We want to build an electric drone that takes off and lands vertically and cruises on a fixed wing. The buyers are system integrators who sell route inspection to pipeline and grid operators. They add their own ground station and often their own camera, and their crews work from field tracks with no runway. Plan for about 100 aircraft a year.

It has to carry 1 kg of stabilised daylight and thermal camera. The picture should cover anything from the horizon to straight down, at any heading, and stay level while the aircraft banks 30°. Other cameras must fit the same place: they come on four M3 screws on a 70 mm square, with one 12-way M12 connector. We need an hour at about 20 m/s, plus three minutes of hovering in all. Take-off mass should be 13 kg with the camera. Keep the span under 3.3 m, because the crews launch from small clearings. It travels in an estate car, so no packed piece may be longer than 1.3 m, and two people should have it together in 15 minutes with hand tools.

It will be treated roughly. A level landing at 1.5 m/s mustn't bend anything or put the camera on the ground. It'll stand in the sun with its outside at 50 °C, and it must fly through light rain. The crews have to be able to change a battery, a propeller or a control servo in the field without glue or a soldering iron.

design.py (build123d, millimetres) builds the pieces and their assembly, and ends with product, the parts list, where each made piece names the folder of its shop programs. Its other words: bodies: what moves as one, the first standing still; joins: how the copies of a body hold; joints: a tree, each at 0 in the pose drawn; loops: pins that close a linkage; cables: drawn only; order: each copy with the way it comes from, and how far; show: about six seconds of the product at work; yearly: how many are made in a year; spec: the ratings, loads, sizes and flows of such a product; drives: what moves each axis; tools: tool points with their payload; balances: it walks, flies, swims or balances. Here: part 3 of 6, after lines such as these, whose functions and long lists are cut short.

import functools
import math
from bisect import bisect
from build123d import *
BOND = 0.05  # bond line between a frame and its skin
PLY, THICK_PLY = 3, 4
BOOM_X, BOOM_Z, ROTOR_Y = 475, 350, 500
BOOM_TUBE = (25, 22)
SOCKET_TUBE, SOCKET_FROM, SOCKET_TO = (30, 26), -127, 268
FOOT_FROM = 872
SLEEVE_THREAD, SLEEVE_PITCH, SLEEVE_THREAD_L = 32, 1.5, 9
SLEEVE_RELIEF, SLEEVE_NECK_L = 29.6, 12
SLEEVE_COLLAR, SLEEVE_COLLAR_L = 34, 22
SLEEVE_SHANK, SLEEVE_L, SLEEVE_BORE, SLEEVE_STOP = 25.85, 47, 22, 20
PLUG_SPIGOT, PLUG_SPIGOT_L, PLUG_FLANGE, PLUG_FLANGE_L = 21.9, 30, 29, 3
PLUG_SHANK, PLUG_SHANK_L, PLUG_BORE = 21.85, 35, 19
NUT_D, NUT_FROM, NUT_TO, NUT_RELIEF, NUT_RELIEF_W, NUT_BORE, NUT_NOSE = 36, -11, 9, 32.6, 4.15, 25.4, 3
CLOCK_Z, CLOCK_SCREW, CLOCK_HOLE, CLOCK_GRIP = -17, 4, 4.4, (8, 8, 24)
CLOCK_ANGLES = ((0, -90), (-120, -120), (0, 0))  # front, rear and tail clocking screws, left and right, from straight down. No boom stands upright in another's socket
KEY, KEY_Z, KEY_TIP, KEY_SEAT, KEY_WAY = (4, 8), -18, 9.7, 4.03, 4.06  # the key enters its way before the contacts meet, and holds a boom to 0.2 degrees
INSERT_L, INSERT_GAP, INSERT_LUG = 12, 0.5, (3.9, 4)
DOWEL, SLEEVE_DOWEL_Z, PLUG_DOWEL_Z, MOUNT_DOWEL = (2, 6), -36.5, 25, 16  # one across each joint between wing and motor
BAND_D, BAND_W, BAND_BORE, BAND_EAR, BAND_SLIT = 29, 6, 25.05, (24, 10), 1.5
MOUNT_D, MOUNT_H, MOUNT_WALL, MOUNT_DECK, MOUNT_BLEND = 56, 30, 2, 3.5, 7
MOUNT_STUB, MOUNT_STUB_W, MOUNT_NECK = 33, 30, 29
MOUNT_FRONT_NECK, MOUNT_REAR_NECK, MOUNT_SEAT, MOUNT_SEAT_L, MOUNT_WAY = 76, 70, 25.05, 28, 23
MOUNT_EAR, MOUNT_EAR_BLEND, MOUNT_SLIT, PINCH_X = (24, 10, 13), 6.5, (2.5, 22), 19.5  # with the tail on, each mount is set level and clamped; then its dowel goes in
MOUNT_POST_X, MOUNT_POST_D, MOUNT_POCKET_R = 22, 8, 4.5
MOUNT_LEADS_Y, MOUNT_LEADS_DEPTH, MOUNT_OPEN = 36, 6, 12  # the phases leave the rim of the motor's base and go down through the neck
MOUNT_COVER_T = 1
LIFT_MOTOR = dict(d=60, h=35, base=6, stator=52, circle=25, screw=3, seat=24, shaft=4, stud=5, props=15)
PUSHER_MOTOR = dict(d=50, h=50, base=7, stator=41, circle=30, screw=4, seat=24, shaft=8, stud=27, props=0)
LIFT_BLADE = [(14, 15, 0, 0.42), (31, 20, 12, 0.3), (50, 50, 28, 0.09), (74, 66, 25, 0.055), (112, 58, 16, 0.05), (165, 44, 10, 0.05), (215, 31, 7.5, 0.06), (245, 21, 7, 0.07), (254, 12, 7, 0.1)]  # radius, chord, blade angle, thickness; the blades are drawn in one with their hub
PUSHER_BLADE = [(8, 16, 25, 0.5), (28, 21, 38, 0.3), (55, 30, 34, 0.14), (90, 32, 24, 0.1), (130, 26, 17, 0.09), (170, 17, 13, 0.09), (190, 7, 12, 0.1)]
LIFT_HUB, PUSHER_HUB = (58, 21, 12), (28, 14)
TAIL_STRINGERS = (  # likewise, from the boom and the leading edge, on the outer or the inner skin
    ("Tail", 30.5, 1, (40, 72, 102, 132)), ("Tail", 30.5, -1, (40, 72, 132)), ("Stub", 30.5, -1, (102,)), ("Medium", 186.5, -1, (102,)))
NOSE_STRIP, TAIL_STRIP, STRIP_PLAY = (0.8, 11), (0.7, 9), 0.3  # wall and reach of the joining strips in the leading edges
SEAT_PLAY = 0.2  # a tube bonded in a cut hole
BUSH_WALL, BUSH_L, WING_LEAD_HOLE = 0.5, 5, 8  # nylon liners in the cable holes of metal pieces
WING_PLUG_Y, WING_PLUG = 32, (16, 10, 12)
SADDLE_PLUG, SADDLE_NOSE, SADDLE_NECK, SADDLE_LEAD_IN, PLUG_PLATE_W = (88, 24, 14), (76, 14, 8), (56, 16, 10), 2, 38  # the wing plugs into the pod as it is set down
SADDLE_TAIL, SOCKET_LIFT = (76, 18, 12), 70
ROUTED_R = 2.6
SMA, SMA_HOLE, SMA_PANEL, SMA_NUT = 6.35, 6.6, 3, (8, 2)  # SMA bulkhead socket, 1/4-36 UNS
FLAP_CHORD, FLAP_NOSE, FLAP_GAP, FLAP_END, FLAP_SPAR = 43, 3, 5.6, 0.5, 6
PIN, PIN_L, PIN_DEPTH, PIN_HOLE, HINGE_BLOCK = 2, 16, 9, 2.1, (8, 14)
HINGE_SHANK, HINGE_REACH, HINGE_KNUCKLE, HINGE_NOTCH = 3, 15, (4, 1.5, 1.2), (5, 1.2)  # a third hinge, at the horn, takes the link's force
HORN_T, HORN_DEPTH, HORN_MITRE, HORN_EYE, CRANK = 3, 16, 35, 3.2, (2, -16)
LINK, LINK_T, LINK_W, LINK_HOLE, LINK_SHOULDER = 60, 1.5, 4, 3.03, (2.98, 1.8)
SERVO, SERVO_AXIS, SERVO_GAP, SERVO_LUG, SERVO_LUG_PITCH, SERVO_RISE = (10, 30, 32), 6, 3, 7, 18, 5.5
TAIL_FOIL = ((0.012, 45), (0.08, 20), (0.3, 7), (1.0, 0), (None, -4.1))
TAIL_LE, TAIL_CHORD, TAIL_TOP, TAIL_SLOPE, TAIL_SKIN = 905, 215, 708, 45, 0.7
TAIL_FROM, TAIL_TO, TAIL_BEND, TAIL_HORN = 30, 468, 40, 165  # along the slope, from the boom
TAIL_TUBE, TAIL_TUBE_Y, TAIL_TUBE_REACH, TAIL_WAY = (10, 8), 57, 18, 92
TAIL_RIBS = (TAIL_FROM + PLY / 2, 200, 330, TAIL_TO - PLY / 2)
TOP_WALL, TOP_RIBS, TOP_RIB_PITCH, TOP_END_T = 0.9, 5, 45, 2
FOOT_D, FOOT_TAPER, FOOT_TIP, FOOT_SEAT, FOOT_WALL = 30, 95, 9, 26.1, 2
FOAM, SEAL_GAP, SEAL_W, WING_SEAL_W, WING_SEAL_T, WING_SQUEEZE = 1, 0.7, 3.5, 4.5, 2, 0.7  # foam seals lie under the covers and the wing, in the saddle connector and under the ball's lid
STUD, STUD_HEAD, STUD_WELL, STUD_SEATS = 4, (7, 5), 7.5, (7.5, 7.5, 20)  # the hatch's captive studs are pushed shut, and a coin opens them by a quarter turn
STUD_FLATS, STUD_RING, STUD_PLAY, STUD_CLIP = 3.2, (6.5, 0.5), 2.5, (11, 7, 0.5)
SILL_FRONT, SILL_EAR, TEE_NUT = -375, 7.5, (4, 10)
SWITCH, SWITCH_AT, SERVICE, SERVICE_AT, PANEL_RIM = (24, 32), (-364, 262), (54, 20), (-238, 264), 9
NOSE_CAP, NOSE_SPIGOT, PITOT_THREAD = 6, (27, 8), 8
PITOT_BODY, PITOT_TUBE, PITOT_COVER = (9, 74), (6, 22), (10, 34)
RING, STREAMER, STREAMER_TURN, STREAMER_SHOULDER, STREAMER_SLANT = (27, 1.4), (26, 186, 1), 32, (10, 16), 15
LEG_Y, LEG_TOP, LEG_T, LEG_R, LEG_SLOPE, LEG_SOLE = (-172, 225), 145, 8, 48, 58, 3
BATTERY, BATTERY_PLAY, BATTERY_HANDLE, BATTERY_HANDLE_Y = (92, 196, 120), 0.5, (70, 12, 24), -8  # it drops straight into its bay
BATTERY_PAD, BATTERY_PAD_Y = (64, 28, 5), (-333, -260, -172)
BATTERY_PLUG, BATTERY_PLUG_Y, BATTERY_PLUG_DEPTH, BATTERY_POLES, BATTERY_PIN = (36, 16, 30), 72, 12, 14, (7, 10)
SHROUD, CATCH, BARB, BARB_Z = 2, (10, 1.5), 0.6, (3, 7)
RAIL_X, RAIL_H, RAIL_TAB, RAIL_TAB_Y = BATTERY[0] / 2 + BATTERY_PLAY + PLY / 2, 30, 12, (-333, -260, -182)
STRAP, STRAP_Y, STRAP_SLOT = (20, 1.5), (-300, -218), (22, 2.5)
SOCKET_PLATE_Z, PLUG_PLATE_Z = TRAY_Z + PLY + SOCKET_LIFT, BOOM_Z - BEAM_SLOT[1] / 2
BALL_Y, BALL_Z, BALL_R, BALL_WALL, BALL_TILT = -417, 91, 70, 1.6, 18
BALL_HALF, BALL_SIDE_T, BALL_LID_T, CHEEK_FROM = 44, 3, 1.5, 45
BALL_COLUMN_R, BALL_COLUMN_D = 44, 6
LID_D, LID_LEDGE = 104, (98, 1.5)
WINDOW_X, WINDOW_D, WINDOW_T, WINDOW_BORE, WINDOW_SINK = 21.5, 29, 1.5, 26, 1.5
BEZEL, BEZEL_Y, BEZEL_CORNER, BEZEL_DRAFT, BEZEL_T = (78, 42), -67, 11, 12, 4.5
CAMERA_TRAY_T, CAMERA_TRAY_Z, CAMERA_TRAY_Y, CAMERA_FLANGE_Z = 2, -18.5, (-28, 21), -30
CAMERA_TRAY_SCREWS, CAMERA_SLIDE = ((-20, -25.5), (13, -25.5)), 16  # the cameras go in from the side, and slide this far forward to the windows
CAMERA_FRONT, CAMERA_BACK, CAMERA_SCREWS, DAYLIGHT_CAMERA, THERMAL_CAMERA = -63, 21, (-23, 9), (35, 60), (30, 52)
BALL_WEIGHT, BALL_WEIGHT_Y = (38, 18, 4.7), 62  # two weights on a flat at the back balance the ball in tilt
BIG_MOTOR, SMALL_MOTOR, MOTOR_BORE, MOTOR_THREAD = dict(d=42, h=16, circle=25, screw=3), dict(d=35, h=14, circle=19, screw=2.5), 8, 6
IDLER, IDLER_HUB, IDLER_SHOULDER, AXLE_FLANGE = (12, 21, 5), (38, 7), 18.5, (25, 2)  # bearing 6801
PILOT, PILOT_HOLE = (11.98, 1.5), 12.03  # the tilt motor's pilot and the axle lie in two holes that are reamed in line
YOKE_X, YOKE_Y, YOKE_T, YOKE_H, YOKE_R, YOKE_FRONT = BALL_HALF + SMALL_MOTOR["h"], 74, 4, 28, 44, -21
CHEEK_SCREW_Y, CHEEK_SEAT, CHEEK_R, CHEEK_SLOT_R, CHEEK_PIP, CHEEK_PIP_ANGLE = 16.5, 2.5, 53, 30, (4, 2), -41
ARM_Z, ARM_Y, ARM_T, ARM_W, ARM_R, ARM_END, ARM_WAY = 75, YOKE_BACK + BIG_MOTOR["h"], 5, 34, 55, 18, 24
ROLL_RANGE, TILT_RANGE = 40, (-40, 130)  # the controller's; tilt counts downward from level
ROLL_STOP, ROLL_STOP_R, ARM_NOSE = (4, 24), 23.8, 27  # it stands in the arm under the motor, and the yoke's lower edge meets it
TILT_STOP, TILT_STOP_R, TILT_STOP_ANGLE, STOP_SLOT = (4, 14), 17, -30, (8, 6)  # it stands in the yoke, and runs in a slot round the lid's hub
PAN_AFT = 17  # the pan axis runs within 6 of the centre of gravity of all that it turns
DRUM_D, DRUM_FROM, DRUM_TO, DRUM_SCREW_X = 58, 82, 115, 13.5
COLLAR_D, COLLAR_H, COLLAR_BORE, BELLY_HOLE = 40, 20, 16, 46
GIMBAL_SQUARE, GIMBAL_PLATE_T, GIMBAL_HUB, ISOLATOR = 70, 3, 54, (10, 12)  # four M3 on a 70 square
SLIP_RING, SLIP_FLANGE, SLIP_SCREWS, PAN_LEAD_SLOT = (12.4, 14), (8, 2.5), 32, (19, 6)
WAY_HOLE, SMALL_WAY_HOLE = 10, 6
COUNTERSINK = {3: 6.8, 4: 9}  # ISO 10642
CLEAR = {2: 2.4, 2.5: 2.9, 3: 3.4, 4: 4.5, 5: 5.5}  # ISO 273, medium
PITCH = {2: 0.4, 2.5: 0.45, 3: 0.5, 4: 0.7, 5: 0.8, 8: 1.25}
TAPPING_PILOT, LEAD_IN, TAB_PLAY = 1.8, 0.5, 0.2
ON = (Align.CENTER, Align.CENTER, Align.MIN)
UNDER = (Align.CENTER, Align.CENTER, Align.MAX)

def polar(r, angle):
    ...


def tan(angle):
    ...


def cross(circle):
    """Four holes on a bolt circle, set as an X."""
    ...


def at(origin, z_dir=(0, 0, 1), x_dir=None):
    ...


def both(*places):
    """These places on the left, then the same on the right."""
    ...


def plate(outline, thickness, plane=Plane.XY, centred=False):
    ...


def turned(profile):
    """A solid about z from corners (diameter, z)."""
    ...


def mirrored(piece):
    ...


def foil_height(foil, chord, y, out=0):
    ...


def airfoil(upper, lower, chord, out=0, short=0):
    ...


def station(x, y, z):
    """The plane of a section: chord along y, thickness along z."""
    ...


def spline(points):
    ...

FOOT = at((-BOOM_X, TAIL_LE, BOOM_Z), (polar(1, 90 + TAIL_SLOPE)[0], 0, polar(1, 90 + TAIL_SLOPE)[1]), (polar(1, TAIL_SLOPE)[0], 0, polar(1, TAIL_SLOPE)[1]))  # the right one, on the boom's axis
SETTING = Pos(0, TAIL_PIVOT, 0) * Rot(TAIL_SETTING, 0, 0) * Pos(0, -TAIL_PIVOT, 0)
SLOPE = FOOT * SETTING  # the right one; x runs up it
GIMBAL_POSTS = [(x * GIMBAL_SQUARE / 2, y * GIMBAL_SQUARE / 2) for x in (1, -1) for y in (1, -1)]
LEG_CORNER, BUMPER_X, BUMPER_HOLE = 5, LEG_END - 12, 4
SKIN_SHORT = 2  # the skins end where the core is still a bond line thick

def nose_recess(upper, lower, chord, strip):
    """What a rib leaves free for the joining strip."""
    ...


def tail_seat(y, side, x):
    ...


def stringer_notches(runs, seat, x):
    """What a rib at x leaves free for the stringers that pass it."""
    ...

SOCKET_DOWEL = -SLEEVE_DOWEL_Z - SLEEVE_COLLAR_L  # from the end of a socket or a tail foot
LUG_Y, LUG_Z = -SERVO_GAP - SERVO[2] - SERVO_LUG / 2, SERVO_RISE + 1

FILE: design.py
def make_tail_rib():
    recess, notches = nose_recess(TAIL_FOIL, TAIL_FOIL, TAIL_CHORD, TAIL_STRIP), stringer_notches(TAIL_STRINGERS, tail_seat, TAIL_RIBS[0])
    with BuildSketch() as outline:
        add(Face(airfoil(TAIL_FOIL, TAIL_FOIL, TAIL_CHORD, -BOND, FLAP_CHORD + FLAP_GAP + FLAP_SPAR)))
        add([recess, notches], mode=Mode.SUBTRACT)
        for y, d in ((TAIL_TUBE_Y, TAIL_TUBE[0] + SEAT_PLAY), (TAIL_WAY, 9), (32, 9)):
            with Locations((y, 0)):
                Circle(d / 2, mode=Mode.SUBTRACT)
    return plate(outline.sketch, PLY, Plane.YZ, True)


def tail_face(out=TAIL_SKIN, short=SKIN_SHORT):
    return Face(airfoil(TAIL_FOIL, TAIL_FOIL, TAIL_CHORD, out, short))


FOOT_DOWEL = at((0, FOOT_FROM - TAIL_LE + SOCKET_DOWEL, 0), (polar(1, 90 - TAIL_SLOPE)[0], 0, polar(1, 90 - TAIL_SLOPE)[1]))  # it stands upright
FOOT_HINGE = SETTING * at((TAIL_FROM, TAIL_CHORD - FLAP_CHORD, 0), (1, 0, 0))


@functools.cache
def make_tail_foot():
    """The right one. Its body lies on the boom's axis, and its stub at the tail's setting."""
    front, back, r = FOOT_FROM - TAIL_LE, TAIL_CHORD + 8, FOOT_D / 2
    root, top = (Plane(SETTING * Plane.YZ.offset(x).location) for x in (0, TAIL_FROM))
    with BuildPart() as foot:
        with BuildSketch():
            with BuildLine():
                Polyline((FOOT_TIP / 2, back), (0, back), (0, front), (r, front), (r, front + FOOT_TAPER))
                TangentArc((r, front + FOOT_TAPER), (FOOT_TIP / 2, back), tangent=(0, 1))
            make_face()
        revolve(axis=Axis.Y)
        with BuildSketch(root):
            add(tail_face())
        extrude(amount=TAIL_FROM)
        with BuildSketch():  # the sleeve's seat, and the cable's way behind it
            Polygon((0, front), (FOOT_SEAT / 2, front), (FOOT_SEAT / 2, front + FOOT_TAPER), (SLEEVE_BORE / 2, TAIL_WAY + 35), (8, back - 55), (4, back - 12), (0, back - 12), align=None)
        revolve(axis=Axis.Y, mode=Mode.SUBTRACT)
        with BuildSketch(top):  # hollow ahead of the spar and behind it
            add(tail_face(TAIL_SKIN - FOOT_WALL, FLAP_CHORD + 15))
            with Locations((TAIL_TUBE_Y, 0)):
                Rectangle(TAIL_TUBE[0] + 5 * FOOT_WALL, FOOT_D, mode=Mode.SUBTRACT)
        extrude(amount=r - TAIL_FROM, mode=Mode.SUBTRACT)
        with BuildSketch(top):
            with Locations((TAIL_WAY + 16, 0)):
                SlotOverall(64, 9)
        extrude(amount=-TAIL_FROM, mode=Mode.SUBTRACT)
        with Locations(FOOT_DOWEL):
            Cylinder(PIN_HOLE / 2, FOOT_D, align=ON, mode=Mode.SUBTRACT)
        with Locations(SETTING * at((TAIL_FROM, TAIL_TUBE_Y, 0), (1, 0, 0))):
            Hole((TAIL_TUBE[0] + SEAT_PLAY) / 2, TAIL_FROM)
        with Locations(FOOT_HINGE):
            Hole(PIN_HOLE / 2, PIN_L - PIN_DEPTH + 1)
    return foot.part


def make_left_tail_foot():
    return mirrored(make_tail_foot())


def tail_bridge(face, start):
    """The flat top, from that far up one slope, round both bends, and as far down the other."""
    foot, corner = (FOOT * Pos(start, 0, 0)).position, (-BOOM_X + (TAIL_TOP - BOOM_Z) / tan(TAIL_SLOPE), TAIL_LE, TAIL_TOP)
    with BuildPart() as bridge:
        with BuildLine() as path:
            FilletPolyline(foot, corner, (-corner[0], *corner[1:]), (-foot.X, foot.Y, foot.Z), radius=TAIL_BEND)
        sweep(SLOPE * Plane.YZ.offset(start).location * face, path.line)
    return bridge.part


def make_tail_top():
    with BuildPart() as cells:
        add(tail_bridge(tail_face(TAIL_SKIN - TOP_WALL, 20), TAIL_TO + TOP_END_T))
        with Locations((0, TAIL_LE, TAIL_TOP)), GridLocations(TOP_RIB_PITCH, 0, TOP_RIBS, 1):
            Box(TOP_WALL, 2 * TAIL_CHORD, 2 * TAIL_BEND, mode=Mode.SUBTRACT)
    with BuildPart() as top:
        add(tail_bridge(tail_face(), TAIL_TO))
        add(cells.part, mode=Mode.SUBTRACT)
        for y, d, depth, boss in ((TAIL_TUBE_Y, TAIL_TUBE[0] + SEAT_PLAY, TAIL_TUBE_REACH + 1, 14), (TAIL_CHORD - FLAP_CHORD, PIN_HOLE, PIN_L - PIN_DEPTH + 1, 6)):
            with Locations(both(SLOPE * at((TAIL_TO, y, 0), (-1, 0, 0), (0, 0, 1)))):
                Box(2 * foil_height(TAIL_FOIL, TAIL_CHORD, y), boss, depth + 1, align=UNDER)
                Hole(d / 2, depth)
    return top.part


# ---------------------------------------------------------------- Booms. A coupling's z runs from its sleeve into the tube.

INSERT_FACE = -PLUG_SPIGOT_L - INSERT_GAP
INSERT_BACK = INSERT_FACE - INSERT_L
PLUG_DOWEL_WAYS = [(*polar(1, 90 + turn), 0) for turn in sorted({turn for left, right in CLOCK_ANGLES for turn in (-left, right)})]  # one of them stands upright in each coupling


def make_coupling_sleeve():
    with BuildPart() as sleeve:
        add(turned([(SLEEVE_BORE + 2 * LEAD_IN, 0), (SLEEVE_THREAD - 2, 0), (SLEEVE_THREAD, -1), (SLEEVE_THREAD, -SLEEVE_THREAD_L), (SLEEVE_RELIEF, -SLEEVE_THREAD_L), (SLEEVE_RELIEF, -SLEEVE_NECK_L),
                    (SLEEVE_COLLAR, -SLEEVE_NECK_L), (SLEEVE_COLLAR, -SLEEVE_COLLAR_L), (SLEEVE_SHANK, -SLEEVE_COLLAR_L), (SLEEVE_SHANK, LEAD_IN - SLEEVE_L),
                    (SLEEVE_SHANK - 2 * LEAD_IN, -SLEEVE_L), (SLEEVE_STOP, -SLEEVE_L), (SLEEVE_STOP, INSERT_BACK), (SLEEVE_BORE, INSERT_BACK), (SLEEVE_BORE, -LEAD_IN)]))
        for side, z, d in ((-1, CLOCK_Z, CLOCK_SCREW), (1, KEY_Z, KEY_SEAT), (1, SLEEVE_DOWEL_Z, PIN_HOLE)):
            with Locations(at((0, side * SLEEVE_COLLAR / 2, z), (0, side, 0))):
                Hole(d / 2, SLEEVE_COLLAR / 2)
    return sleeve.part


PLUG_END = PLUG_FLANGE_L + PLUG_SHANK_L
PLUG_SLOTS = ((90, PLUG_SPIGOT_L + KEY_Z + KEY[0] / 2 + 0.5), (0, INSERT_LUG[1]))  # angle and depth of the key's way, and of the notch that stops and keys the insert


def plug_slot(angle):
    with BuildSketch() as slot:
        with Locations(Location(polar((PLUG_SPIGOT + PLUG_BORE) / 4, angle), angle)):
            RectangleRounded(9, KEY_WAY, 1.7)
    return slot.sketch


def make_coupling_plug():
    with BuildPart() as plug:
        add(turned([(PLUG_BORE, -PLUG_SPIGOT_L), (PLUG_SPIGOT - 2 * LEAD_IN, -PLUG_SPIGOT_L), (PLUG_SPIGOT, LEAD_IN - PLUG_SPIGOT_L), (PLUG_SPIGOT, 0), (PLUG_FLANGE, 0), (PLUG_FLANGE, PLUG_FLANGE_L),
                    (PLUG_SHANK, PLUG_FLANGE_L), (PLUG_SHANK, PLUG_END - LEAD_IN), (PLUG_SHANK - 2 * LEAD_IN, PLUG_END), (PLUG_BORE, PLUG_END)]))
        with Locations(at((0, -PLUG_SPIGOT / 2, CLOCK_Z), (0, -1, 0))):
            Hole(CLOCK_HOLE / 2, PLUG_SPIGOT / 2)
        for angle, depth in PLUG_SLOTS:
            with BuildSketch(Plane.XY.offset(-PLUG_SPIGOT_L)):
                add(plug_slot(angle))
            extrude(amount=depth, mode=Mode.SUBTRACT)
        with Locations([at((0, 0, PLUG_DOWEL_Z), way) for way in PLUG_DOWEL_WAYS]):
            Cylinder(PIN_HOLE / 2, PLUG_SHANK, align=ON, mode=Mode.SUBTRACT)
    return plug.part


NUT_THREAD_TO = PLUG_FLANGE_L - NUT_RELIEF_W

def make_ring_nut():
    return turned([(SLEEVE_THREAD, NUT_FROM), (NUT_D - 2 * LEAD_IN, NUT_FROM), (NUT_D, NUT_FROM + LEAD_IN), (NUT_D, NUT_TO - NUT_NOSE), (NUT_D - 2 * NUT_NOSE, NUT_TO), (NUT_BORE, NUT_TO),
                   (NUT_BORE, PLUG_FLANGE_L), (NUT_RELIEF, PLUG_FLANGE_L), (NUT_RELIEF, NUT_THREAD_TO), (SLEEVE_THREAD, NUT_THREAD_TO)])


def band_outline():
    with BuildSketch() as outline:
        Circle(BAND_D / 2)
        Rectangle(*BAND_EAR, align=(Align.MIN, Align.CENTER))
        fillet([v for v in outline.vertices() if abs(abs(v.Y) - BAND_EAR[1] / 2) < 0.01], 1.5)
        Circle(BAND_BORE / 2, mode=Mode.SUBTRACT)
        Rectangle(BAND_D, BAND_SLIT, align=(Align.MIN, Align.CENTER), mode=Mode.SUBTRACT)
    return outline.sketch


def make_boom_band():
    """It pinches the front boom's end on its plug."""
    with BuildPart() as band:
        add(plate(band_outline(), BAND_W, centred=True))
        for side, d in ((1, CLEAR[3]), (-1, 3)):
            with Locations(at((PINCH_X, 0, 0), (0, side, 0))):
                Cylinder(d / 2, BAND_EAR[1], align=ON, mode=Mode.SUBTRACT)
    return band.part


def ear_y(neck):
    return neck - math.copysign(MOUNT_EAR[1] / 2, neck)


def dowel_y(neck):
    return neck - math.copysign(MOUNT_DOWEL, neck)


def mount_outline(necks):
    """necks: how far the mount reaches along the boom, each way that it has a tube."""
    with BuildSketch() as outline:
        Circle(MOUNT_D / 2)
        for neck in necks:
            with Locations((0, neck / 2)):
                Rectangle(MOUNT_STUB_W, abs(neck))
            with Locations((0, ear_y(neck))):
                Rectangle(*MOUNT_EAR[:2], align=(Align.MIN, Align.CENTER))
        fillet([v for v in outline.vertices() if abs(abs(v.X) - MOUNT_STUB_W / 2) < 0.01 and abs(v.Y) < max(necks) - 1], MOUNT_BLEND)
    return outline.sketch


def neck_section():
    """The neck and its clamping ear, as x and z."""
    reach, _, high = MOUNT_EAR
    with BuildSketch() as section:
        Circle(MOUNT_NECK / 2)
        Rectangle(reach + 1, high, align=(Align.MIN, Align.CENTER))
        fillet([v for v in section.vertices() if abs(abs(v.Y) - high / 2) < 0.01 and v.X < reach], MOUNT_EAR_BLEND)
    return section.sketch


def mount_pocket():
    with BuildSketch() as pocket:
        Circle(MOUNT_D / 2 - MOUNT_WALL)
        with GridLocations(2 * MOUNT_POST_X + 10, 0, 2, 1):
            SlotCenterToCenter(10, MOUNT_POST_D, mode=Mode.SUBTRACT)
        offset(amount=-MOUNT_POCKET_R)
        offset(amount=MOUNT_POCKET_R)
    return pocket.sketch


MOUNT_THREAD = 7


def motor_mount(necks):
    with BuildPart() as mount:
        add(plate(mount_outline(necks), MOUNT_H, centred=True))
        for neck in necks:
            end = Plane((0, neck, 0), (1, 0, 0), (0, neck, 0))
            with BuildSketch(end):
                Rectangle(MOUNT_D, MOUNT_D)
                add(neck_section(), mode=Mode.SUBTRACT)
            extrude(amount=MOUNT_STUB - abs(neck), mode=Mode.SUBTRACT)
            with Locations(end):
                Hole(MOUNT_SEAT / 2, MOUNT_SEAT_L)
                Hole(MOUNT_WAY / 2, abs(neck) - MOUNT_D / 4)
            with BuildSketch(station(0, neck, 0)):
                SlotOverall(2 * MOUNT_SLIT[1], MOUNT_SLIT[0])
            extrude(amount=MOUNT_D, mode=Mode.SUBTRACT)
            for x, y, side, d in ((PINCH_X, ear_y(neck), 1, CLEAR[3]), (PINCH_X, ear_y(neck), -1, 3), (0, dowel_y(neck), 1, PIN_HOLE)):
                with Locations(at((x, y, 0), (0, 0, side))):
                    Cylinder(d / 2, MOUNT_H, align=ON, mode=Mode.SUBTRACT)
        with BuildSketch(Plane.XY.offset(-MOUNT_H / 2)):
            add(mount_pocket())
        extrude(amount=MOUNT_H - MOUNT_DECK, mode=Mode.SUBTRACT)
        with BuildSketch(Plane.XY.offset(MOUNT_H / 2)):
            Circle(MOUNT_OPEN / 2)
            with Locations(cross(LIFT_MOTOR["circle"])):
                Circle(CLEAR[3] / 2)
        extrude(amount=-MOUNT_DECK, mode=Mode.SUBTRACT)
        with Locations((0, MOUNT_LEADS_Y, MOUNT_H / 2)):
            Hole(WAY_HOLE / 2, MOUNT_LEADS_DEPTH)
        with Locations([at((x, 0, -MOUNT_H / 2), (0, 0, -1)) for x in (MOUNT_POST_X, -MOUNT_POST_X)]):
            Hole(3 / 2, MOUNT_THREAD)
            Hole((3 - PITCH[3]) / 2, MOUNT_THREAD + 2)
    return mount.part


def make_front_mount():
    return motor_mount([MOUNT_FRONT_NECK])


def make_rear_mount():
    return motor_mount([MOUNT_REAR_NECK, -MOUNT_REAR_NECK])


def make_mount_cover():
    with BuildSketch() as outline:
        Circle(MOUNT_D / 2)
        with GridLocations(2 * MOUNT_POST_X, 0, 2, 1):
            Circle(CLEAR[3] / 2, mode=Mode.SUBTRACT)
        with GridLocations(31, 20, 2, 2):
            SlotOverall(10, 3, rotation=90, mode=Mode.SUBTRACT)  # cooling air and drain
    return plate(outline.sketch, MOUNT_COVER_T)


# ---------------------------------------------------------------- Gimbal, measured from the ball's centre

SLIP_POSTS = [(0, SLIP_SCREWS / 2), (0, -SLIP_SCREWS / 2)]


def make_gimbal_plate():
    """The slip ring passes through it and keys the gimbal, which so comes away whole, downward, once its plug and four screws are out."""
    with BuildSketch() as outline:
        Circle(GIMBAL_HUB / 2)
        for angle in (45, 135):
            SlotCenterToCenter(GIMBAL_SQUARE * math.sqrt(2), 12, rotation=angle)
        Circle(SLIP_RING[0] / 2 + 0.3, mode=Mode.SUBTRACT)
        SlotCenterToCenter(SLIP_SCREWS, SLIP_FLANGE[0] + 0.6, rotation=90, mode=Mode.SUBTRACT)
        RectangleRounded(*PAN_LEAD_SLOT, 2, align=(Align.MAX, Align.CENTER), mode=Mode.SUBTRACT)
        with Locations(*GIMBAL_POSTS, *cross(BIG_MOTOR["circle"])):
            Circle(CLEAR[3] / 2, mode=Mode.SUBTRACT)
    return plate(outline.sketch, GIMBAL_PLATE_T)


COLLAR_HOLE, COLLAR_HOLES = 8, [polar((COLLAR_D + COLLAR_BORE) / 4, a) for a in (0, 90, 180, 270)]  # for lightness


def make_pan_collar():
    with BuildPart() as collar:
        Cylinder(COLLAR_D / 2, COLLAR_H, align=ON)
        Hole(COLLAR_BORE / 2)
        with Locations(cross(BIG_MOTOR["circle"])):
            Hole(CLEAR[3] / 2)
        with Locations(COLLAR_HOLES):
            Hole(COLLAR_HOLE / 2)
    return collar.part


def arm_outline():
    with BuildSketch() as outline:
        with BuildLine():
            FilletPolyline((PAN_AFT - ARM_END, ARM_Z + ARM_T / 2), (ARM_Y + ARM_T / 2, ARM_Z + ARM_T / 2), (ARM_Y + ARM_T / 2, -ARM_END), radius=ARM_R + ARM_T / 2)
        trace(line_width=ARM_T)
    return outline.sketch


PAN_HOLES = [(0, 0, WAY_HOLE), *((x, y, CLEAR[3]) for x, y in cross(BIG_MOTOR["circle"]))]
ROLL_HOLES = [*PAN_HOLES, (0, ARM_WAY, SMALL_WAY_HOLE)]


def make_pan_arm():
    with BuildPart() as arm:
        add(plate(arm_outline(), ARM_W, Plane.YZ, True))
        with BuildSketch(Plane.XZ.offset(-ARM_Y)):
            Circle(ARM_NOSE)
            Rectangle(ARM_W, ARM_NOSE, align=(Align.CENTER, Align.MAX), mode=Mode.INTERSECT)
        extrude(amount=-ARM_T)
        for x, y, d in PAN_HOLES:
            with Locations((x, PAN_AFT + y, ARM_Z + ARM_T)):
                Hole(d / 2, ARM_T + 1)
        for x, z, d in (*ROLL_HOLES, (DRUM_SCREW_X, 0, 2.5), (-DRUM_SCREW_X, 0, 2.5), (0, -ROLL_STOP_R, KEY_SEAT)):
            with Locations(at((x, ARM_Y + ARM_T, z), (0, 1, 0))):
                Hole(d / 2, ARM_T + 1)
    return arm.part


DRUM_SEAT = 4


def make_roll_cover():
    back = ARM_Y + ARM_T
    with BuildPart() as cover:
        with BuildSketch(Plane.XZ.offset(-DRUM_FROM)):
            Circle(DRUM_D / 2)
        extrude(amount=DRUM_FROM - DRUM_TO)
        chamfer(cover.edges().group_by(Axis.Y)[-1], 4)
        offset(amount=-BALL_WALL, openings=cover.faces().sort_by(Axis.Y)[0], kind=Kind.INTERSECTION)
        with Locations((0, back + 0.4, 10)):
            Box(ARM_W + 0.8, 40, 40, align=(Align.CENTER, Align.MAX, Align.MIN), mode=Mode.SUBTRACT)
        with Locations([at((x, back, 0), (0, 1, 0)) for x in (DRUM_SCREW_X, -DRUM_SCREW_X)]):
            Cylinder(4, DRUM_TO - back, align=ON)
            Cylinder(CLEAR[2.5] / 2, 40, mode=Mode.SUBTRACT)
            with Locations((0, 0, DRUM_SEAT)):
                Cylinder(2.6, 20, align=ON, mode=Mode.SUBTRACT)
    return cover.part


def yoke_outline():
    x, y = YOKE_X + YOKE_T / 2, YOKE_Y + YOKE_T / 2
    with BuildSketch() as outline:
        with BuildLine():
            FilletPolyline((x, YOKE_FRONT), (x, y), (-x, y), (-x, YOKE_FRONT), radius=YOKE_R + YOKE_T / 2)
        trace(line_width=YOKE_T)
    return outline.sketch


TILT_STOP_AT = polar(TILT_STOP_R, TILT_STOP_ANGLE)


def make_yoke():
    with BuildPart() as yoke:
        add(plate(yoke_outline(), YOKE_H, centred=True))
        with Locations(at((0, YOKE_Y, 0), (0, -1, 0))):
            Hole(WAY_HOLE / 2, 10)
            with Locations(cross(BIG_MOTOR["circle"])):
                CounterSinkHole(CLEAR[3] / 2, COUNTERSINK[3] / 2, 10, 90)
        for side, d in ((-1, CLEAR[2.5]), (1, 2.5)):  # the motor's screws pass through, the axle's are tapped in
            with BuildSketch(Plane.YZ):
                Circle(PILOT_HOLE / 2)
                with Locations(cross(SMALL_MOTOR["circle"])):
                    Circle(d / 2)
                with GridLocations(2 * CHEEK_SCREW_Y, 0, 2, 1):
                    Circle(2.5 / 2)
            extrude(amount=side * BALL_R, mode=Mode.SUBTRACT)
        with Locations(at((YOKE_X + YOKE_T, *TILT_STOP_AT), (1, 0, 0))):
            Hole(KEY_SEAT / 2, YOKE_T + 1)
    return yoke.part


def ball_zone(r, x0, x1):
    """The slice of a ball between two planes across x."""
    with BuildPart() as zone:
        with BuildSketch():
            Circle(r)
            with Locations((x0, 0)):
                Rectangle(x1 - x0, r + 1, align=Align.MIN, mode=Mode.INTERSECT)
        revolve(axis=Axis.X)
    return zone.part


def make_cheek():
    face = YOKE_X + YOKE_T
    screws = [at((face, y, 0), (1, 0, 0)) for y in (CHEEK_SCREW_Y, -CHEEK_SCREW_Y)]
    with BuildPart() as cheek:
        add(ball_zone(BALL_R, CHEEK_FROM, BALL_R - 0.5))
        with Locations(polar(BALL_R + CHEEK_PIP[1] - CHEEK_PIP[0], CHEEK_PIP_ANGLE)):
            Sphere(CHEEK_PIP[0], rotation=(90, 0, CHEEK_PIP_ANGLE + 180))
        with BuildPart(mode=Mode.SUBTRACT):
            add(ball_zone(BALL_R - BALL_WALL, CHEEK_FROM, BALL_R - BALL_WALL - 1))
            with Locations(screws):
                Cone(3.2, 4.4, 6.4, align=ON, mode=Mode.SUBTRACT)
        with Locations((face + 0.4, CHEEK_SCREW_Y + 5, 0)):
            Box(40, 60, YOKE_H + 0.8, align=(Align.MAX, Align.MIN, Align.CENTER), mode=Mode.SUBTRACT)
        with BuildSketch(Plane.YZ.offset(face)):  # the slot for the yoke ends on a blunt edge
            Rectangle(60, YOKE_H + 0.8, align=(Align.MIN, Align.CENTER))
            Circle(CHEEK_SLOT_R, mode=Mode.SUBTRACT)
        extrude(amount=5, mode=Mode.SUBTRACT)
        with BuildSketch(Plane.YZ.offset(CHEEK_FROM)):
            Circle(CHEEK_R)
        extrude(amount=BALL_R, mode=Mode.INTERSECT)
        with Locations(screws):
            Cylinder(CLEAR[2.5] / 2, 20, mode=Mode.SUBTRACT)
            with Locations((0, 0, CHEEK_SEAT)):
                Cylinder(2.5, 10, align=ON, mode=Mode.SUBTRACT)
    return cheek.part


BALL_OPEN, BALL_INNER = BALL_HALF - BALL_LID_T, BALL_SIDE_T - BALL_HALF  # the lid is on the left; the motor, on the right, balances the heavier camera
BALL_COLUMNS = [polar(BALL_COLUMN_R, a) for a in (0, 120, 240)]


def make_ball_shell():
    """It is closed but for the lid: the windows are bonded in, and the motor's pilot sits in a blind hole."""
    face = Plane.XZ.offset(-BEZEL_Y)
    with BuildPart() as shell:
        add(ball_zone(BALL_R, -BALL_HALF, BALL_HALF))
        split(bisect_by=face, keep=Keep.BOTTOM)
        with BuildSketch(face) as bezel:  # the flat panel round both windows
            Rectangle(*BEZEL)
            chamfer(bezel.vertices(), BEZEL_CORNER)
        extrude(amount=-15, taper=-BEZEL_DRAFT)
        with BuildPart(mode=Mode.SUBTRACT):
            add(ball_zone(BALL_R - BALL_WALL, BALL_INNER, BALL_OPEN - SEAL_GAP - LID_LEDGE[1]))
            split(bisect_by=face.offset(-BEZEL_T), keep=Keep.BOTTOM)
            split(bisect_by=Plane.XZ.offset(-BALL_WEIGHT_Y), keep=Keep.TOP)
        with Locations([at((x, BEZEL_Y, 0), (0, -1, 0)) for x in (WINDOW_X, -WINDOW_X)]):
            CounterBoreHole(WINDOW_BORE / 2, WINDOW_D / 2 + 0.15, WINDOW_SINK + WINDOW_T, 18)
        with Locations(at((BALL_HALF, 0, 0), (1, 0, 0))):
            CounterBoreHole(LID_LEDGE[0] / 2, LID_D / 2 + 0.15, BALL_LID_T + SEAL_GAP, BALL_LID_T + SEAL_GAP + LID_LEDGE[1])
        with BuildSketch(Plane.YZ.offset(BALL_INNER)):
            with Locations(BALL_COLUMNS):
                Circle(BALL_COLUMN_D / 2)
        extrude(amount=BALL_OPEN - BALL_INNER)
        with Locations([at((BALL_OPEN, y, z), (1, 0, 0)) for y, z in BALL_COLUMNS]):
            Hole(TAPPING_PILOT / 2, 8)
        with Locations(at((-BALL_HALF, 0, 0), (-1, 0, 0))):
            Hole(PILOT[0] / 2 + 0.11, PILOT[1] + 0.25)
        with BuildSketch(Plane.YZ.offset(-BALL_HALF)):
            with Locations(*cross(SMALL_MOTOR["circle"]), *CAMERA_TRAY_SCREWS):
                Circle(CLEAR[2.5] / 2)
        extrude(amount=BALL_SIDE_T, mode=Mode.SUBTRACT)
    return shell.part


LID_TOP, LID_HOLE, LID_SEAT = BALL_LID_T + IDLER_HUB[1], 2.5, IDLER[1] - 0.015  # an N7 seat


def stop_slot():
    """The tilt stop's way. It is wider than the dowel, which so meets its ends a little past the range."""
    up, down = TILT_RANGE
    with BuildSketch() as slot:
        SlotArc(CenterArc((0, 0), TILT_STOP_R, TILT_STOP_ANGLE - down, down - up, mode=Mode.PRIVATE), STOP_SLOT[0])
    return slot.sketch


def make_ball_lid():
    with BuildPart() as lid:
        add(turned([(IDLER_SHOULDER, 0), (LID_D, 0), (LID_D, BALL_LID_T), (IDLER_HUB[0], BALL_LID_T), (IDLER_HUB[0], LID_TOP), (LID_SEAT + 0.6, LID_TOP), (LID_SEAT, LID_TOP - 0.3),
                    (LID_SEAT, LID_TOP - IDLER[2]), (IDLER_SHOULDER, LID_TOP - IDLER[2])]))
        with BuildSketch(Plane.XY.offset(LID_TOP)):
            add(stop_slot())
        extrude(amount=-STOP_SLOT[1], mode=Mode.SUBTRACT)
        with Locations(BALL_COLUMNS):
            Hole(LID_HOLE / 2)
        with Locations(CAMERA_TRAY_SCREWS):
            Hole(CLEAR[2.5] / 2)
    return lid.part


def make_lid_gasket():
    with BuildSketch() as outline:
        Circle(LID_D / 2)
        Circle(LID_LEDGE[0] / 2, mode=Mode.SUBTRACT)
    return plate(outline.sketch, FOAM)


AXLE_SEAT = YOKE_X + YOKE_T - BALL_HALF - IDLER_HUB[1]
AXLE_D, AXLE_L = PILOT[0] - 0.01, AXLE_SEAT + IDLER[2] + 1.5
AXLE_BUNG, AXLE_BUNG_L, AXLE_BUNG_SUNK = (MOTOR_BORE + 0.6, 2.6), 6, 1.5  # it closes the bore round the ball's lead


def make_tilt_axle():
    """It goes in from outside the yoke and slides in the idler, so the yoke's width puts no load on the bearings. The ball's lead leaves by its end."""
    flange, thick = AXLE_FLANGE
    with BuildPart() as axle:
        add(turned([(MOTOR_BORE, -thick), (flange, -thick), (flange, 0), (AXLE_D, 0), (AXLE_D, AXLE_L - LEAD_IN), (AXLE_D - 2 * LEAD_IN, AXLE_L), (MOTOR_BORE, AXLE_L)]))
        with Locations(cross(SMALL_MOTOR["circle"])):
            Hole(CLEAR[2.5] / 2)
    return axle.part


CAMERA_HOLES = [(x, y) for x in (WINDOW_X, -WINDOW_X) for y in CAMERA_SCREWS]


def make_camera_tray():
    """A channel whose flanges are screwed to the shell and to the lid."""
    half, (front, back) = CAMERA_TRAY_T / 2, CAMERA_TRAY_Y
    right, left, z = BALL_INNER + half, BALL_OPEN - half, CAMERA_TRAY_Z + half
    with BuildPart() as tray:
        with BuildSketch(Plane.XZ.offset(-back)):
            with BuildLine():
                FilletPolyline((right, CAMERA_FLANGE_Z), (right, z), (left, z), (left, CAMERA_FLANGE_Z), radius=CAMERA_TRAY_T + half)
            trace(line_width=CAMERA_TRAY_T)
        extrude(amount=back - front, dir=(0, -1, 0))
        with BuildSketch(Plane.XY.offset(CAMERA_TRAY_Z)):
            with Locations(CAMERA_HOLES):
                Circle(CLEAR[2] / 2)
        extrude(amount=CAMERA_TRAY_T, mode=Mode.SUBTRACT)
        with Locations([at((0, y, z), (1, 0, 0)) for y, z in CAMERA_TRAY_SCREWS]):
            Hole(2.5 / 2)
    return tray.part


# ---------------------------------------------------------------- Bought parts


def keyed(profile, across, top, depth):
    with BuildPart() as screw:
        add(turned(profile))
        with BuildSketch(Plane.XY.offset(top)):
            RegularPolygon(across / 2, 6, major_radius=False)
        extrude(amount=-depth, mode=Mode.SUBTRACT)
    return screw.part


def shank(d, length):
    return [(d, 0.12 * d - length), (0.76 * d, -length), (0, -length)]


@functools.cache
def make_cap_screw(d, length):
    head, key = {2: (3.8, 1.5), 2.5: (4.5, 2), 3: (5.5, 2.5), 4: (7, 3)}[d]  # ISO 4762
    return keyed([(0, d), (head - 0.2 * d, d), (head, 0.9 * d), (head, 0), (d, 0), *shank(d, length)], key, d, 0.55 * d)


@functools.cache
def make_button_screw(d, length):
    head, key, high = 1.9 * d, {2.5: 1.5, 3: 2, 4: 2.5, 5: 3}[d], 0.55 * d  # ISO 7380
    return keyed([(0, high), (0.45 * head, high), (0.8 * head, 0.62 * high), (head, 0.15 * high), (head, 0), (d, 0), *shank(d, length)], key, high, 0.6 * high)


@functools.cache
def make_countersunk_screw(d, length):
    return keyed([(0, 0), (2.24 * d, 0), (d, -0.62 * d), *shank(d, length)], {3: 2, 4: 2.5}[d], 0, 0.44 * d)  # ISO 10642


@functools.cache
def make_tapping_screw(d, length):
    with BuildPart() as screw:
        add(turned([(0, 0.83 * d), (1.27 * d, 0.83 * d), (1.9 * d, 0.45 * d), (1.9 * d, 0), (d, 0), (d, 0.8 * d - length), (0.18 * d, -length), (0, -length)]))
        with Locations((0, 0, 0.83 * d)):
            for turn in (0, 90):
                Box(d, 0.2 * d, 0.8 * d, rotation=(0, 0, turn), mode=Mode.SUBTRACT)
    return screw.part


def hexagon(across, height, bore, stud=0):
    """A nut or standoff. With a stud below, the tapped hole above is three times the thread deep."""
    with BuildPart() as part:
        with BuildSketch():
            RegularPolygon(across / 2, 6, major_radius=False)
        extrude(amount=height)
        with Locations((0, 0, height)):
            Hole(bore / 2, 3 * bore if stud else None)
        if stud:
            Cylinder(bore / 2, stud, align=UNDER)
    return part.part


def make_lock_nut():
    with BuildPart() as nut:
        add(hexagon(13, 6.8, 8))
        add(turned([(8, 6.8), (12.2, 6.8), (10.4, 9.2), (8, 9.2)]))
    return nut.part


def make_tube(size, length):
    return turned([(size[1], 0), (size[0], 0), (size[0], length), (size[1], length)])


def make_boom(length):
    """Its y is up. It has a dowel's hole at the plug, and one at the mount."""
    with BuildPart() as boom:
        add(make_tube(BOOM_TUBE, length))
        with Locations([at((0, 0, z), (0, 1, 0)) for z in (PLUG_DOWEL_Z - PLUG_FLANGE_L, length - MOUNT_SEAT_L + MOUNT_DOWEL)]):
            Cylinder(PIN_HOLE / 2, BOOM_TUBE[0], align=ON, mode=Mode.SUBTRACT)
    return boom.part


def make_bush(hole, length=BUSH_L):
    return make_tube((hole - 0.1, hole - 0.1 - 2 * BUSH_WALL), length)


def make_thumb_screw(length, head, high, collar=0):
    return turned([(0, high), (head - 1, high), (head, high - 0.5), *([(head, collar), (8, collar), (8, 0)] if collar else [(head, 0)]), (4, 0), *shank(4, length)])


def make_link_pin():
    d, length = LINK_SHOULDER
    return keyed([(0, length + 1.8), (5, length + 1.8), (5, length), (d, length), (d, 0), (2, 0), *shank(2, HORN_T)], 1.5, length + 1.8, 1.2)


def make_tee_nut():
    return turned([(3, -1), (TEE_NUT[1], -1), (TEE_NUT[1], 0), (TEE_NUT[0], 0), (TEE_NUT[0], PLY - 0.2), (3, PLY - 0.2)])


STUD_CATCH = SEAL_GAP + PLY + STUD_CLIP[1]  # under the hatch's rim


def make_stud(seat):
    """Two flats under the clip's fingers hold it. Turned, its round shank spreads them. The head has a sealing washer, drawn in one with it"""
    (head, high), catch = STUD_HEAD, -seat - STUD_CATCH
    with BuildPart() as stud:
        add(turned([(0, high), (head - 1, high), (head, high - 0.5), (head, 0), (STUD, 0), (STUD, catch - 0.5), (STUD / 2, catch - 3), (0, catch - 3)]))
        with Locations((0, 0, high)):
            Box(1.8, head, 3, mode=Mode.SUBTRACT)
        with Locations([(0, side * (STUD_FLATS + STUD) / 2, catch) for side in (1, -1)]):
            Box(STUD, STUD, STUD, align=ON, mode=Mode.SUBTRACT)
    return stud.part


def make_stud_clip():
    side, long, thick = STUD_CLIP
    root, tip = CLEAR[STUD] / 2 + thick, STUD_FLATS / 2 + 0.02
    with BuildPart() as clip:
        Box(side, side, thick, align=UNDER)
        Hole(CLEAR[STUD] / 2)
        with BuildSketch(Plane.YZ):
            Polygon((root, -thick), (tip, -long), (tip + thick, -long), (root + thick, -thick), align=None)
            mirror(about=Plane.YZ)
        extrude(amount=STUD / 2, both=True)
    return clip.part


def make_hinge_eye():
    d, wide, pin = HINGE_KNUCKLE
    with BuildPart() as eye:
        with BuildSketch(Plane.YZ):
            Circle(d / 2)
            Rectangle(d, d / 2, align=(Align.MIN, Align.CENTER))
            Circle(pin / 2 + 0.03, mode=Mode.SUBTRACT)
        extrude(amount=wide / 2, both=True)
        with Locations(at((0, d / 2 + 0.4, 0), (0, 1, 0))):
            Cylinder((HINGE_SHANK - 0.1) / 2, HINGE_REACH - d / 2 - 0.4, align=ON)
    return eye.part


def make_hinge_fork():
    d, wide, pin = HINGE_KNUCKLE
    with BuildPart() as fork:
        with BuildSketch(Plane.YZ):
            Circle(d / 2)
            Rectangle(d, d - 1, align=(Align.MAX, Align.CENTER))
        extrude(amount=HINGE_NOTCH[0] / 2 - 0.3, both=True)
        Box(wide + 0.4, d + 0.8, 2 * d, mode=Mode.SUBTRACT)
        Cylinder(pin / 2, 2 * wide, rotation=(0, 90, 0))
        with Locations(at((0, -d, 0), (0, -1, 0))):
            Cylinder((HINGE_SHANK - 0.1) / 2, HINGE_REACH - d, align=ON)
    return fork.part


def make_bumper():
    return turned([(0, -LEG_SOLE), (12, -LEG_SOLE), (15, 0), (BUMPER_HOLE, 0), (BUMPER_HOLE, LEG_T), (BUMPER_HOLE + 1.4, LEG_T), (2, LEG_T + 2.5), (0, LEG_T + 2.5)])


def make_isolator():
    d, high = ISOLATOR
    return turned([(0, -6), (3, -6), (3, 0), (d, 0), (d, high), (3, high), (3, high - 5), (0, high - 5)])


def make_motor_base(d, h, base, stator, circle, screw, **_):
    with BuildPart() as part:
        Cylinder(d / 2 - 2, base, align=ON)
        chamfer(part.edges().group_by(Axis.Z)[0], 1.5)
        Cylinder(stator * 0.17, h - 6, align=ON)  # the tube of the two ball bearings
        Hole(5.1)
        with Locations(cross(circle)):
            Cylinder(screw / 2, base, align=ON, mode=Mode.SUBTRACT)
    return part.part


def make_motor_windings(h, base, stator, **_):
    with BuildPart() as part:
        with Locations((0, 0, base + 1)):
            Cylinder(stator / 2, h - base - 8, align=ON)
            Hole(stator * 0.17)
            with PolarLocations(stator * 0.42, 12):
                Box(stator * 0.3, stator * 0.04, h, align=ON, mode=Mode.SUBTRACT)
    return part.part


def make_motor_bell(d, h, base, stator, seat, shaft, stud, props, **_):
    with BuildPart() as bell:
        add(turned([(0, 1), (10, 1), (10, h - 5.5), (stator + 0.6, h - 5.5), (stator + 0.6, base + 0.5), (d, base + 0.5), (d, h - 5), (d - 4, h - 3.5), (seat, h - 1.5), (seat, h),
                    (shaft, h), (shaft, h + stud), (0, h + stud)]))
        with BuildSketch(Plane.XY.offset(h - 6)):
            with PolarLocations((seat + stator) / 4 + 0.5, 6, 30):
                RectangleRounded((stator - seat) / 2 - 3, stator * 0.22, 2)
        extrude(amount=6, mode=Mode.SUBTRACT)
        if props:
            with Locations((props / 2, 0, h), (-props / 2, 0, h)):
                Hole(3 / 2, 5.5)
    return bell.part


def blade(rows, z, hand):
    """One blade along x. With hand 1 it leads toward +y, so that it turns anticlockwise. It thrusts toward +z."""
    back, face = ((0.4, 0), (0.28, 0.55), (0, 0.75), (-0.35, 0.45), (-0.6, 0)), ((0.4, 0), (0.28, -0.3), (0, -0.25), (-0.35, -0.12), (-0.6, 0))
    sections = []
    for r, chord, pitch, thick in rows:
        c, s = polar(chord, pitch)
        sections.append(Wire([spline([(r, hand * (u * c - v * thick * s), z + u * s + v * thick * c) for u, v in side]) for side in (back, face)]))
    return Solid.make_loft(sections)


def make_lift_propeller(hand):
    length, width, high = LIFT_HUB
    with BuildPart() as propeller:
        with BuildSketch():
            SlotOverall(length, width)
        extrude(amount=high)
        with PolarLocations(0, 2):
            add(blade(LIFT_BLADE, high / 2, hand))
        with Locations([(x * (length - width) / 2, 0, high) for x in (1, -1)]):
            Cylinder(3.5, 2, align=ON)  # the blades' bolts
        Hole(LIFT_MOTOR["shaft"] / 2 + 0.02)
        with GridLocations(LIFT_MOTOR["props"], 0, 2, 1):
            Hole(3.2 / 2)
    return propeller.part


def make_pusher_propeller():
    with BuildPart() as propeller:
        Cylinder(PUSHER_HUB[0] / 2, PUSHER_HUB[1], align=ON)
        with PolarLocations(0, 2):
            add(blade(PUSHER_BLADE, PUSHER_HUB[1] / 2 + 1, 1))
        mirror(about=Plane.XY.offset(PUSHER_HUB[1] / 2), mode=Mode.REPLACE)  # it thrusts toward its motor
        Hole(PUSHER_MOTOR["shaft"] / 2 + 0.02)
    return propeller.part


def make_case(size, radius=2):
    with BuildPart() as case:
        with BuildSketch():
            RectangleRounded(*size[:2], radius)
        extrude(amount=size[2])
        chamfer(case.edges().group_by(Axis.Z)[-1], radius / 2)
    return case.part


def make_battery():
    """A cased pack with a handle. Its live contacts lie deep in two holes of the socket in its top."""
    (wide, thick, _), (bar, grip, high) = BATTERY_PLUG, BATTERY_HANDLE
    with BuildPart() as battery:
        add(make_case(BATTERY, 4))
        chamfer(battery.edges().group_by(Axis.Z)[0], 3)
        with BuildSketch(Plane.XZ.offset(-BATTERY_HANDLE_Y)):
            with Locations((0, BATTERY[2])):
                RectangleRounded(bar, 2 * high, 8)
                RectangleRounded(bar - 10, 2 * high - 10, 4, mode=Mode.SUBTRACT)
        extrude(amount=grip / 2, both=True)
        with BuildSketch(Plane.XY.offset(BATTERY[2])):  # the groove for the plug's shroud, and the room for its catch
            with Locations((0, BATTERY_PLUG_Y)):
                Rectangle(wide + 0.2, thick + 0.2)
                Rectangle(CATCH[0] + 0.4, thick / 2 + 2 * CATCH[1] + 0.05, align=(Align.CENTER, Align.MAX))
                Rectangle(wide - 2 * SHROUD - 0.2, thick - 2 * SHROUD - 0.2, mode=Mode.SUBTRACT)
                with GridLocations(BATTERY_POLES, 0, 2, 1):
                    Circle(BATTERY_PIN[0] / 2)
        extrude(amount=-BATTERY_PLUG_DEPTH, mode=Mode.SUBTRACT)
        with Locations((0, BATTERY_PLUG_Y - thick / 2 - 2 * CATCH[1], BATTERY[2] - BATTERY_PLUG_DEPTH)):
            Box(CATCH[0] + 0.4, 2 * BARB + 0.4, BARB_Z[1] + 0.05, align=ON, mode=Mode.SUBTRACT)
    return battery.part


def make_battery_plug():
    """Two pins in a shroud. The catch keys it, and lets go when it is pressed."""
    wide, thick, high = BATTERY_PLUG
    inner, outer = -thick / 2 - CATCH[1], -thick / 2 - 2 * CATCH[1]
    with BuildPart() as plug:
        Box(wide, thick, high, align=ON)
        Box(wide - 2 * SHROUD, thick - 2 * SHROUD, BATTERY_PLUG_DEPTH + 0.2, align=ON, mode=Mode.SUBTRACT)
        with Locations((0, 0, BATTERY_PLUG_DEPTH + 0.2)), GridLocations(BATTERY_POLES, 0, 2, 1):
            Cylinder(BATTERY_PIN[0] / 2, BATTERY_PIN[1], align=UNDER)
        with BuildSketch(Plane.YZ):
            Polygon((0, high - 3), (0, high), (outer, high), (outer, BARB_Z[1]), (outer - BARB, BARB_Z[1]), (outer, BARB_Z[0]), (inner, BARB_Z[0]), (inner, high - 3), align=None)
        extrude(amount=CATCH[0] / 2, both=True)
    return plug.part


def make_strap():
    """It runs under both rails and over the pack."""
    side = [(RAIL_X + PLY / 2, STRAP_SLOT[1]), (RAIL_X + PLY / 2, RAIL_H), (BATTERY[0] / 2, BATTERY_PAD[2] + BATTERY[2] - 2), (BATTERY[0] / 2 - 2, BATTERY_PAD[2] + BATTERY[2])]
    with BuildSketch() as loop:
        inside = Polygon(*side, *[(-x, z) for x, z in side[::-1]], align=None)
        offset(amount=STRAP[1])
        add(inside, mode=Mode.SUBTRACT)
    return plate(loop.sketch, STRAP[0], Plane.XZ, True)


def make_saddle_plug():
    with BuildPart() as plug:
        Box(*SADDLE_PLUG, align=UNDER)
        Box(*SADDLE_NECK, align=ON)
        with Locations((0, 0, -SADDLE_PLUG[2])):
            Box(*SADDLE_NOSE, align=UNDER)
        chamfer(plug.edges().group_by(Axis.Z)[0], SADDLE_LEAD_IN)
    return plug.part


def make_saddle_socket():
    """Its insert floats 2 each way, and is drawn in one with its housing"""
    high = PLUG_PLATE_Z - SADDLE_PLUG[2] - SEAL_GAP - SOCKET_PLATE_Z - PLY
    with BuildPart() as socket:
        Box(*SADDLE_PLUG[:2], high, align=ON)
        Box(*SADDLE_TAIL, align=UNDER)
        with Locations((0, 0, high)):
            Box(SADDLE_NOSE[0] + 0.4, SADDLE_NOSE[1] + 0.4, SADDLE_NOSE[2] + 1, align=UNDER, mode=Mode.SUBTRACT)
    return socket.part


def panel_unit(size, reach):
    """A unit on a flange, which is screwed to its pad from behind. It looks out along z."""
    with BuildPart() as unit:
        with BuildSketch():
            RectangleRounded(size[0] + 2 * PANEL_RIM, size[1], 3)
            with GridLocations(size[0] + PANEL_RIM, 0, 2, 1):
                Circle(CLEAR[2] / 2, mode=Mode.SUBTRACT)
        extrude(amount=-1.5)
        with BuildSketch():
            RectangleRounded(*size, ROUTED_R + 0.4)
        extrude(amount=reach)
        Box(size[0] - 6, size[1] - 8, 6, align=UNDER)
    return unit.part


SWITCH_REACH, SERVICE_REACH, SERVICE_INSERT = 11, 10, (38, 8, 6)


def make_arming_switch():
    with BuildPart() as switch:
        add(panel_unit(SWITCH, SWITCH_REACH))
        with BuildSketch(Plane.YZ):
            Polygon((-SWITCH[1] / 2 + 4, SWITCH_REACH), (SWITCH[1] / 2 - 4, SWITCH_REACH), (SWITCH[1] / 2 - 4, SWITCH_REACH + 3), (0, SWITCH_REACH + 0.8), align=None)
        extrude(amount=SWITCH[0] / 2 - 4, both=True)
    return switch.part

def make_service_socket():
    with BuildPart() as socket:
        add(panel_unit(SERVICE, SERVICE_REACH))
        with Locations((0, 0, SERVICE_REACH)):
            with GridLocations(47, 0, 2, 1):  # D-sub shell size B
                add(hexagon(4.8, 4, 2.5))
            Box(SERVICE_INSERT[0] + 2, SERVICE_INSERT[1] + 2, 4, align=ON)
        with Locations((0, 0, SERVICE_REACH + 4)):
            Box(*SERVICE_INSERT, align=UNDER, mode=Mode.SUBTRACT)
    return socket.part


def make_pitot():
    (body, length), (tube, reach) = PITOT_BODY, PITOT_TUBE
    stud = NOSE_CAP + NOSE_SPIGOT[1]
    return turned([(0, -stud), (PITOT_THREAD, -stud), (PITOT_THREAD, 0), (body, 0), (body, length), (tube - 0.05, length), (tube - 0.05, length + reach - 2), (3, length + reach), (2, length + reach), (2, length), (0, length)])


def make_ball_weight():
    with BuildPart() as weight:
        Box(*BALL_WEIGHT, align=ON)
    return weight.part


def make_ring():
    with BuildPart() as ring:
        Torus((RING[0] - RING[1]) / 2, RING[1] / 2)
    return ring.part


def make_idler_ring(outer):
    bore, d, wide = IDLER
    return make_tube((d, bore + 3.3) if outer else (bore + 2.9, bore), wide)


def make_dowel(d, length):
    return turned([(0, 0), (0.8 * d, 0), (d, 0.1 * d), (d, length - 0.1 * d), (0.8 * d, length), (0, length)])


def make_window():
    return turned([(0, 0), (WINDOW_D, 0), (WINDOW_D, WINDOW_T), (0, WINDOW_T)])


def make_antenna_socket():
    with BuildPart() as socket:
        add(hexagon(8, 3, 1))
        Cylinder(SMA / 2, 3 + SMA_PANEL + 7, align=ON)
        Cylinder(2, 5, align=UNDER)
    return socket.part


def make_antenna(profile):
    return turned([(0, 8), (SMA, 8), (SMA, 0), *profile, (0, profile[-1][1])])


WHIP = [(17, 0), (17, 3), (11, 4), (11, 9), (16, 10), (16, 70), (13, 120), (8, 236), (5, 240)]
HELIX = [(26, 0), (28, 1), (28, 66), (24, 69)]
CONTACT, CONTACT_L = 12, 8
DOWEL_TIP = SOCKET_TUBE[0] / 2 - DOWEL[1]


def make_boom_socket_insert():
    """It stops on the sleeve's shoulder, and the sleeve's dowel keys it."""
    with BuildPart() as insert:
        add(turned([(0, INSERT_BACK), (SLEEVE_BORE - 0.1, INSERT_BACK), (SLEEVE_BORE - 0.1, INSERT_FACE), (CONTACT + 0.1, INSERT_FACE), (CONTACT + 0.1, INSERT_FACE - CONTACT_L), (0, INSERT_FACE - CONTACT_L)]))
        with Locations(at((0, DOWEL_TIP - 0.5, SLEEVE_DOWEL_Z), (0, 1, 0))):
            Cylinder(PIN_HOLE / 2, DOWEL[1], align=ON, mode=Mode.SUBTRACT)
    return insert.part


def make_boom_plug_insert():
    front = -PLUG_SPIGOT_L
    with BuildPart() as insert:
        add(turned([(0, front - CONTACT_L), (CONTACT - 2, front - CONTACT_L), (CONTACT, front - CONTACT_L + 1), (CONTACT, front), (PLUG_BORE - 0.1, front), (PLUG_BORE - 0.1, front + 10), (0, front + 10)]))
        with Locations((0, 0, front)):
            Box(PLUG_SPIGOT / 2 - 0.4, *INSERT_LUG, align=(Align.MIN, Align.CENTER, Align.MIN))
    return insert.part


def make_wing_connector(male):
    with BuildPart() as connector:
        Box(*WING_PLUG, align=UNDER)
        if male:
            Box(WING_PLUG[0] - 4, WING_PLUG[1] - 4, 6, align=ON)
        else:
            Box(WING_PLUG[0] - 3.8, WING_PLUG[1] - 3.8, 6, align=UNDER, mode=Mode.SUBTRACT)
    return connector.part


def make_servo_case():
    thick, length, high = SERVO
    with BuildPart() as case:
        with Locations((0, length / 2 - SERVO_AXIS, -SERVO_GAP)):
            Box(thick, length, high, align=UNDER)
            chamfer(case.edges().filter_by(Axis.Z), 0.8)
        with Locations([(0, length / 2 - SERVO_AXIS + y * SERVO_LUG_PITCH / 2, LUG_Y) for y in (1, -1)]):
            Box(2, SERVO_LUG, SERVO_LUG)
            Cylinder(CLEAR[2] / 2, 4, rotation=(0, 90, 0), mode=Mode.SUBTRACT)
        with Locations((0, 0, -SERVO_GAP)):
            Hole(2.55, 4)
    return case.part
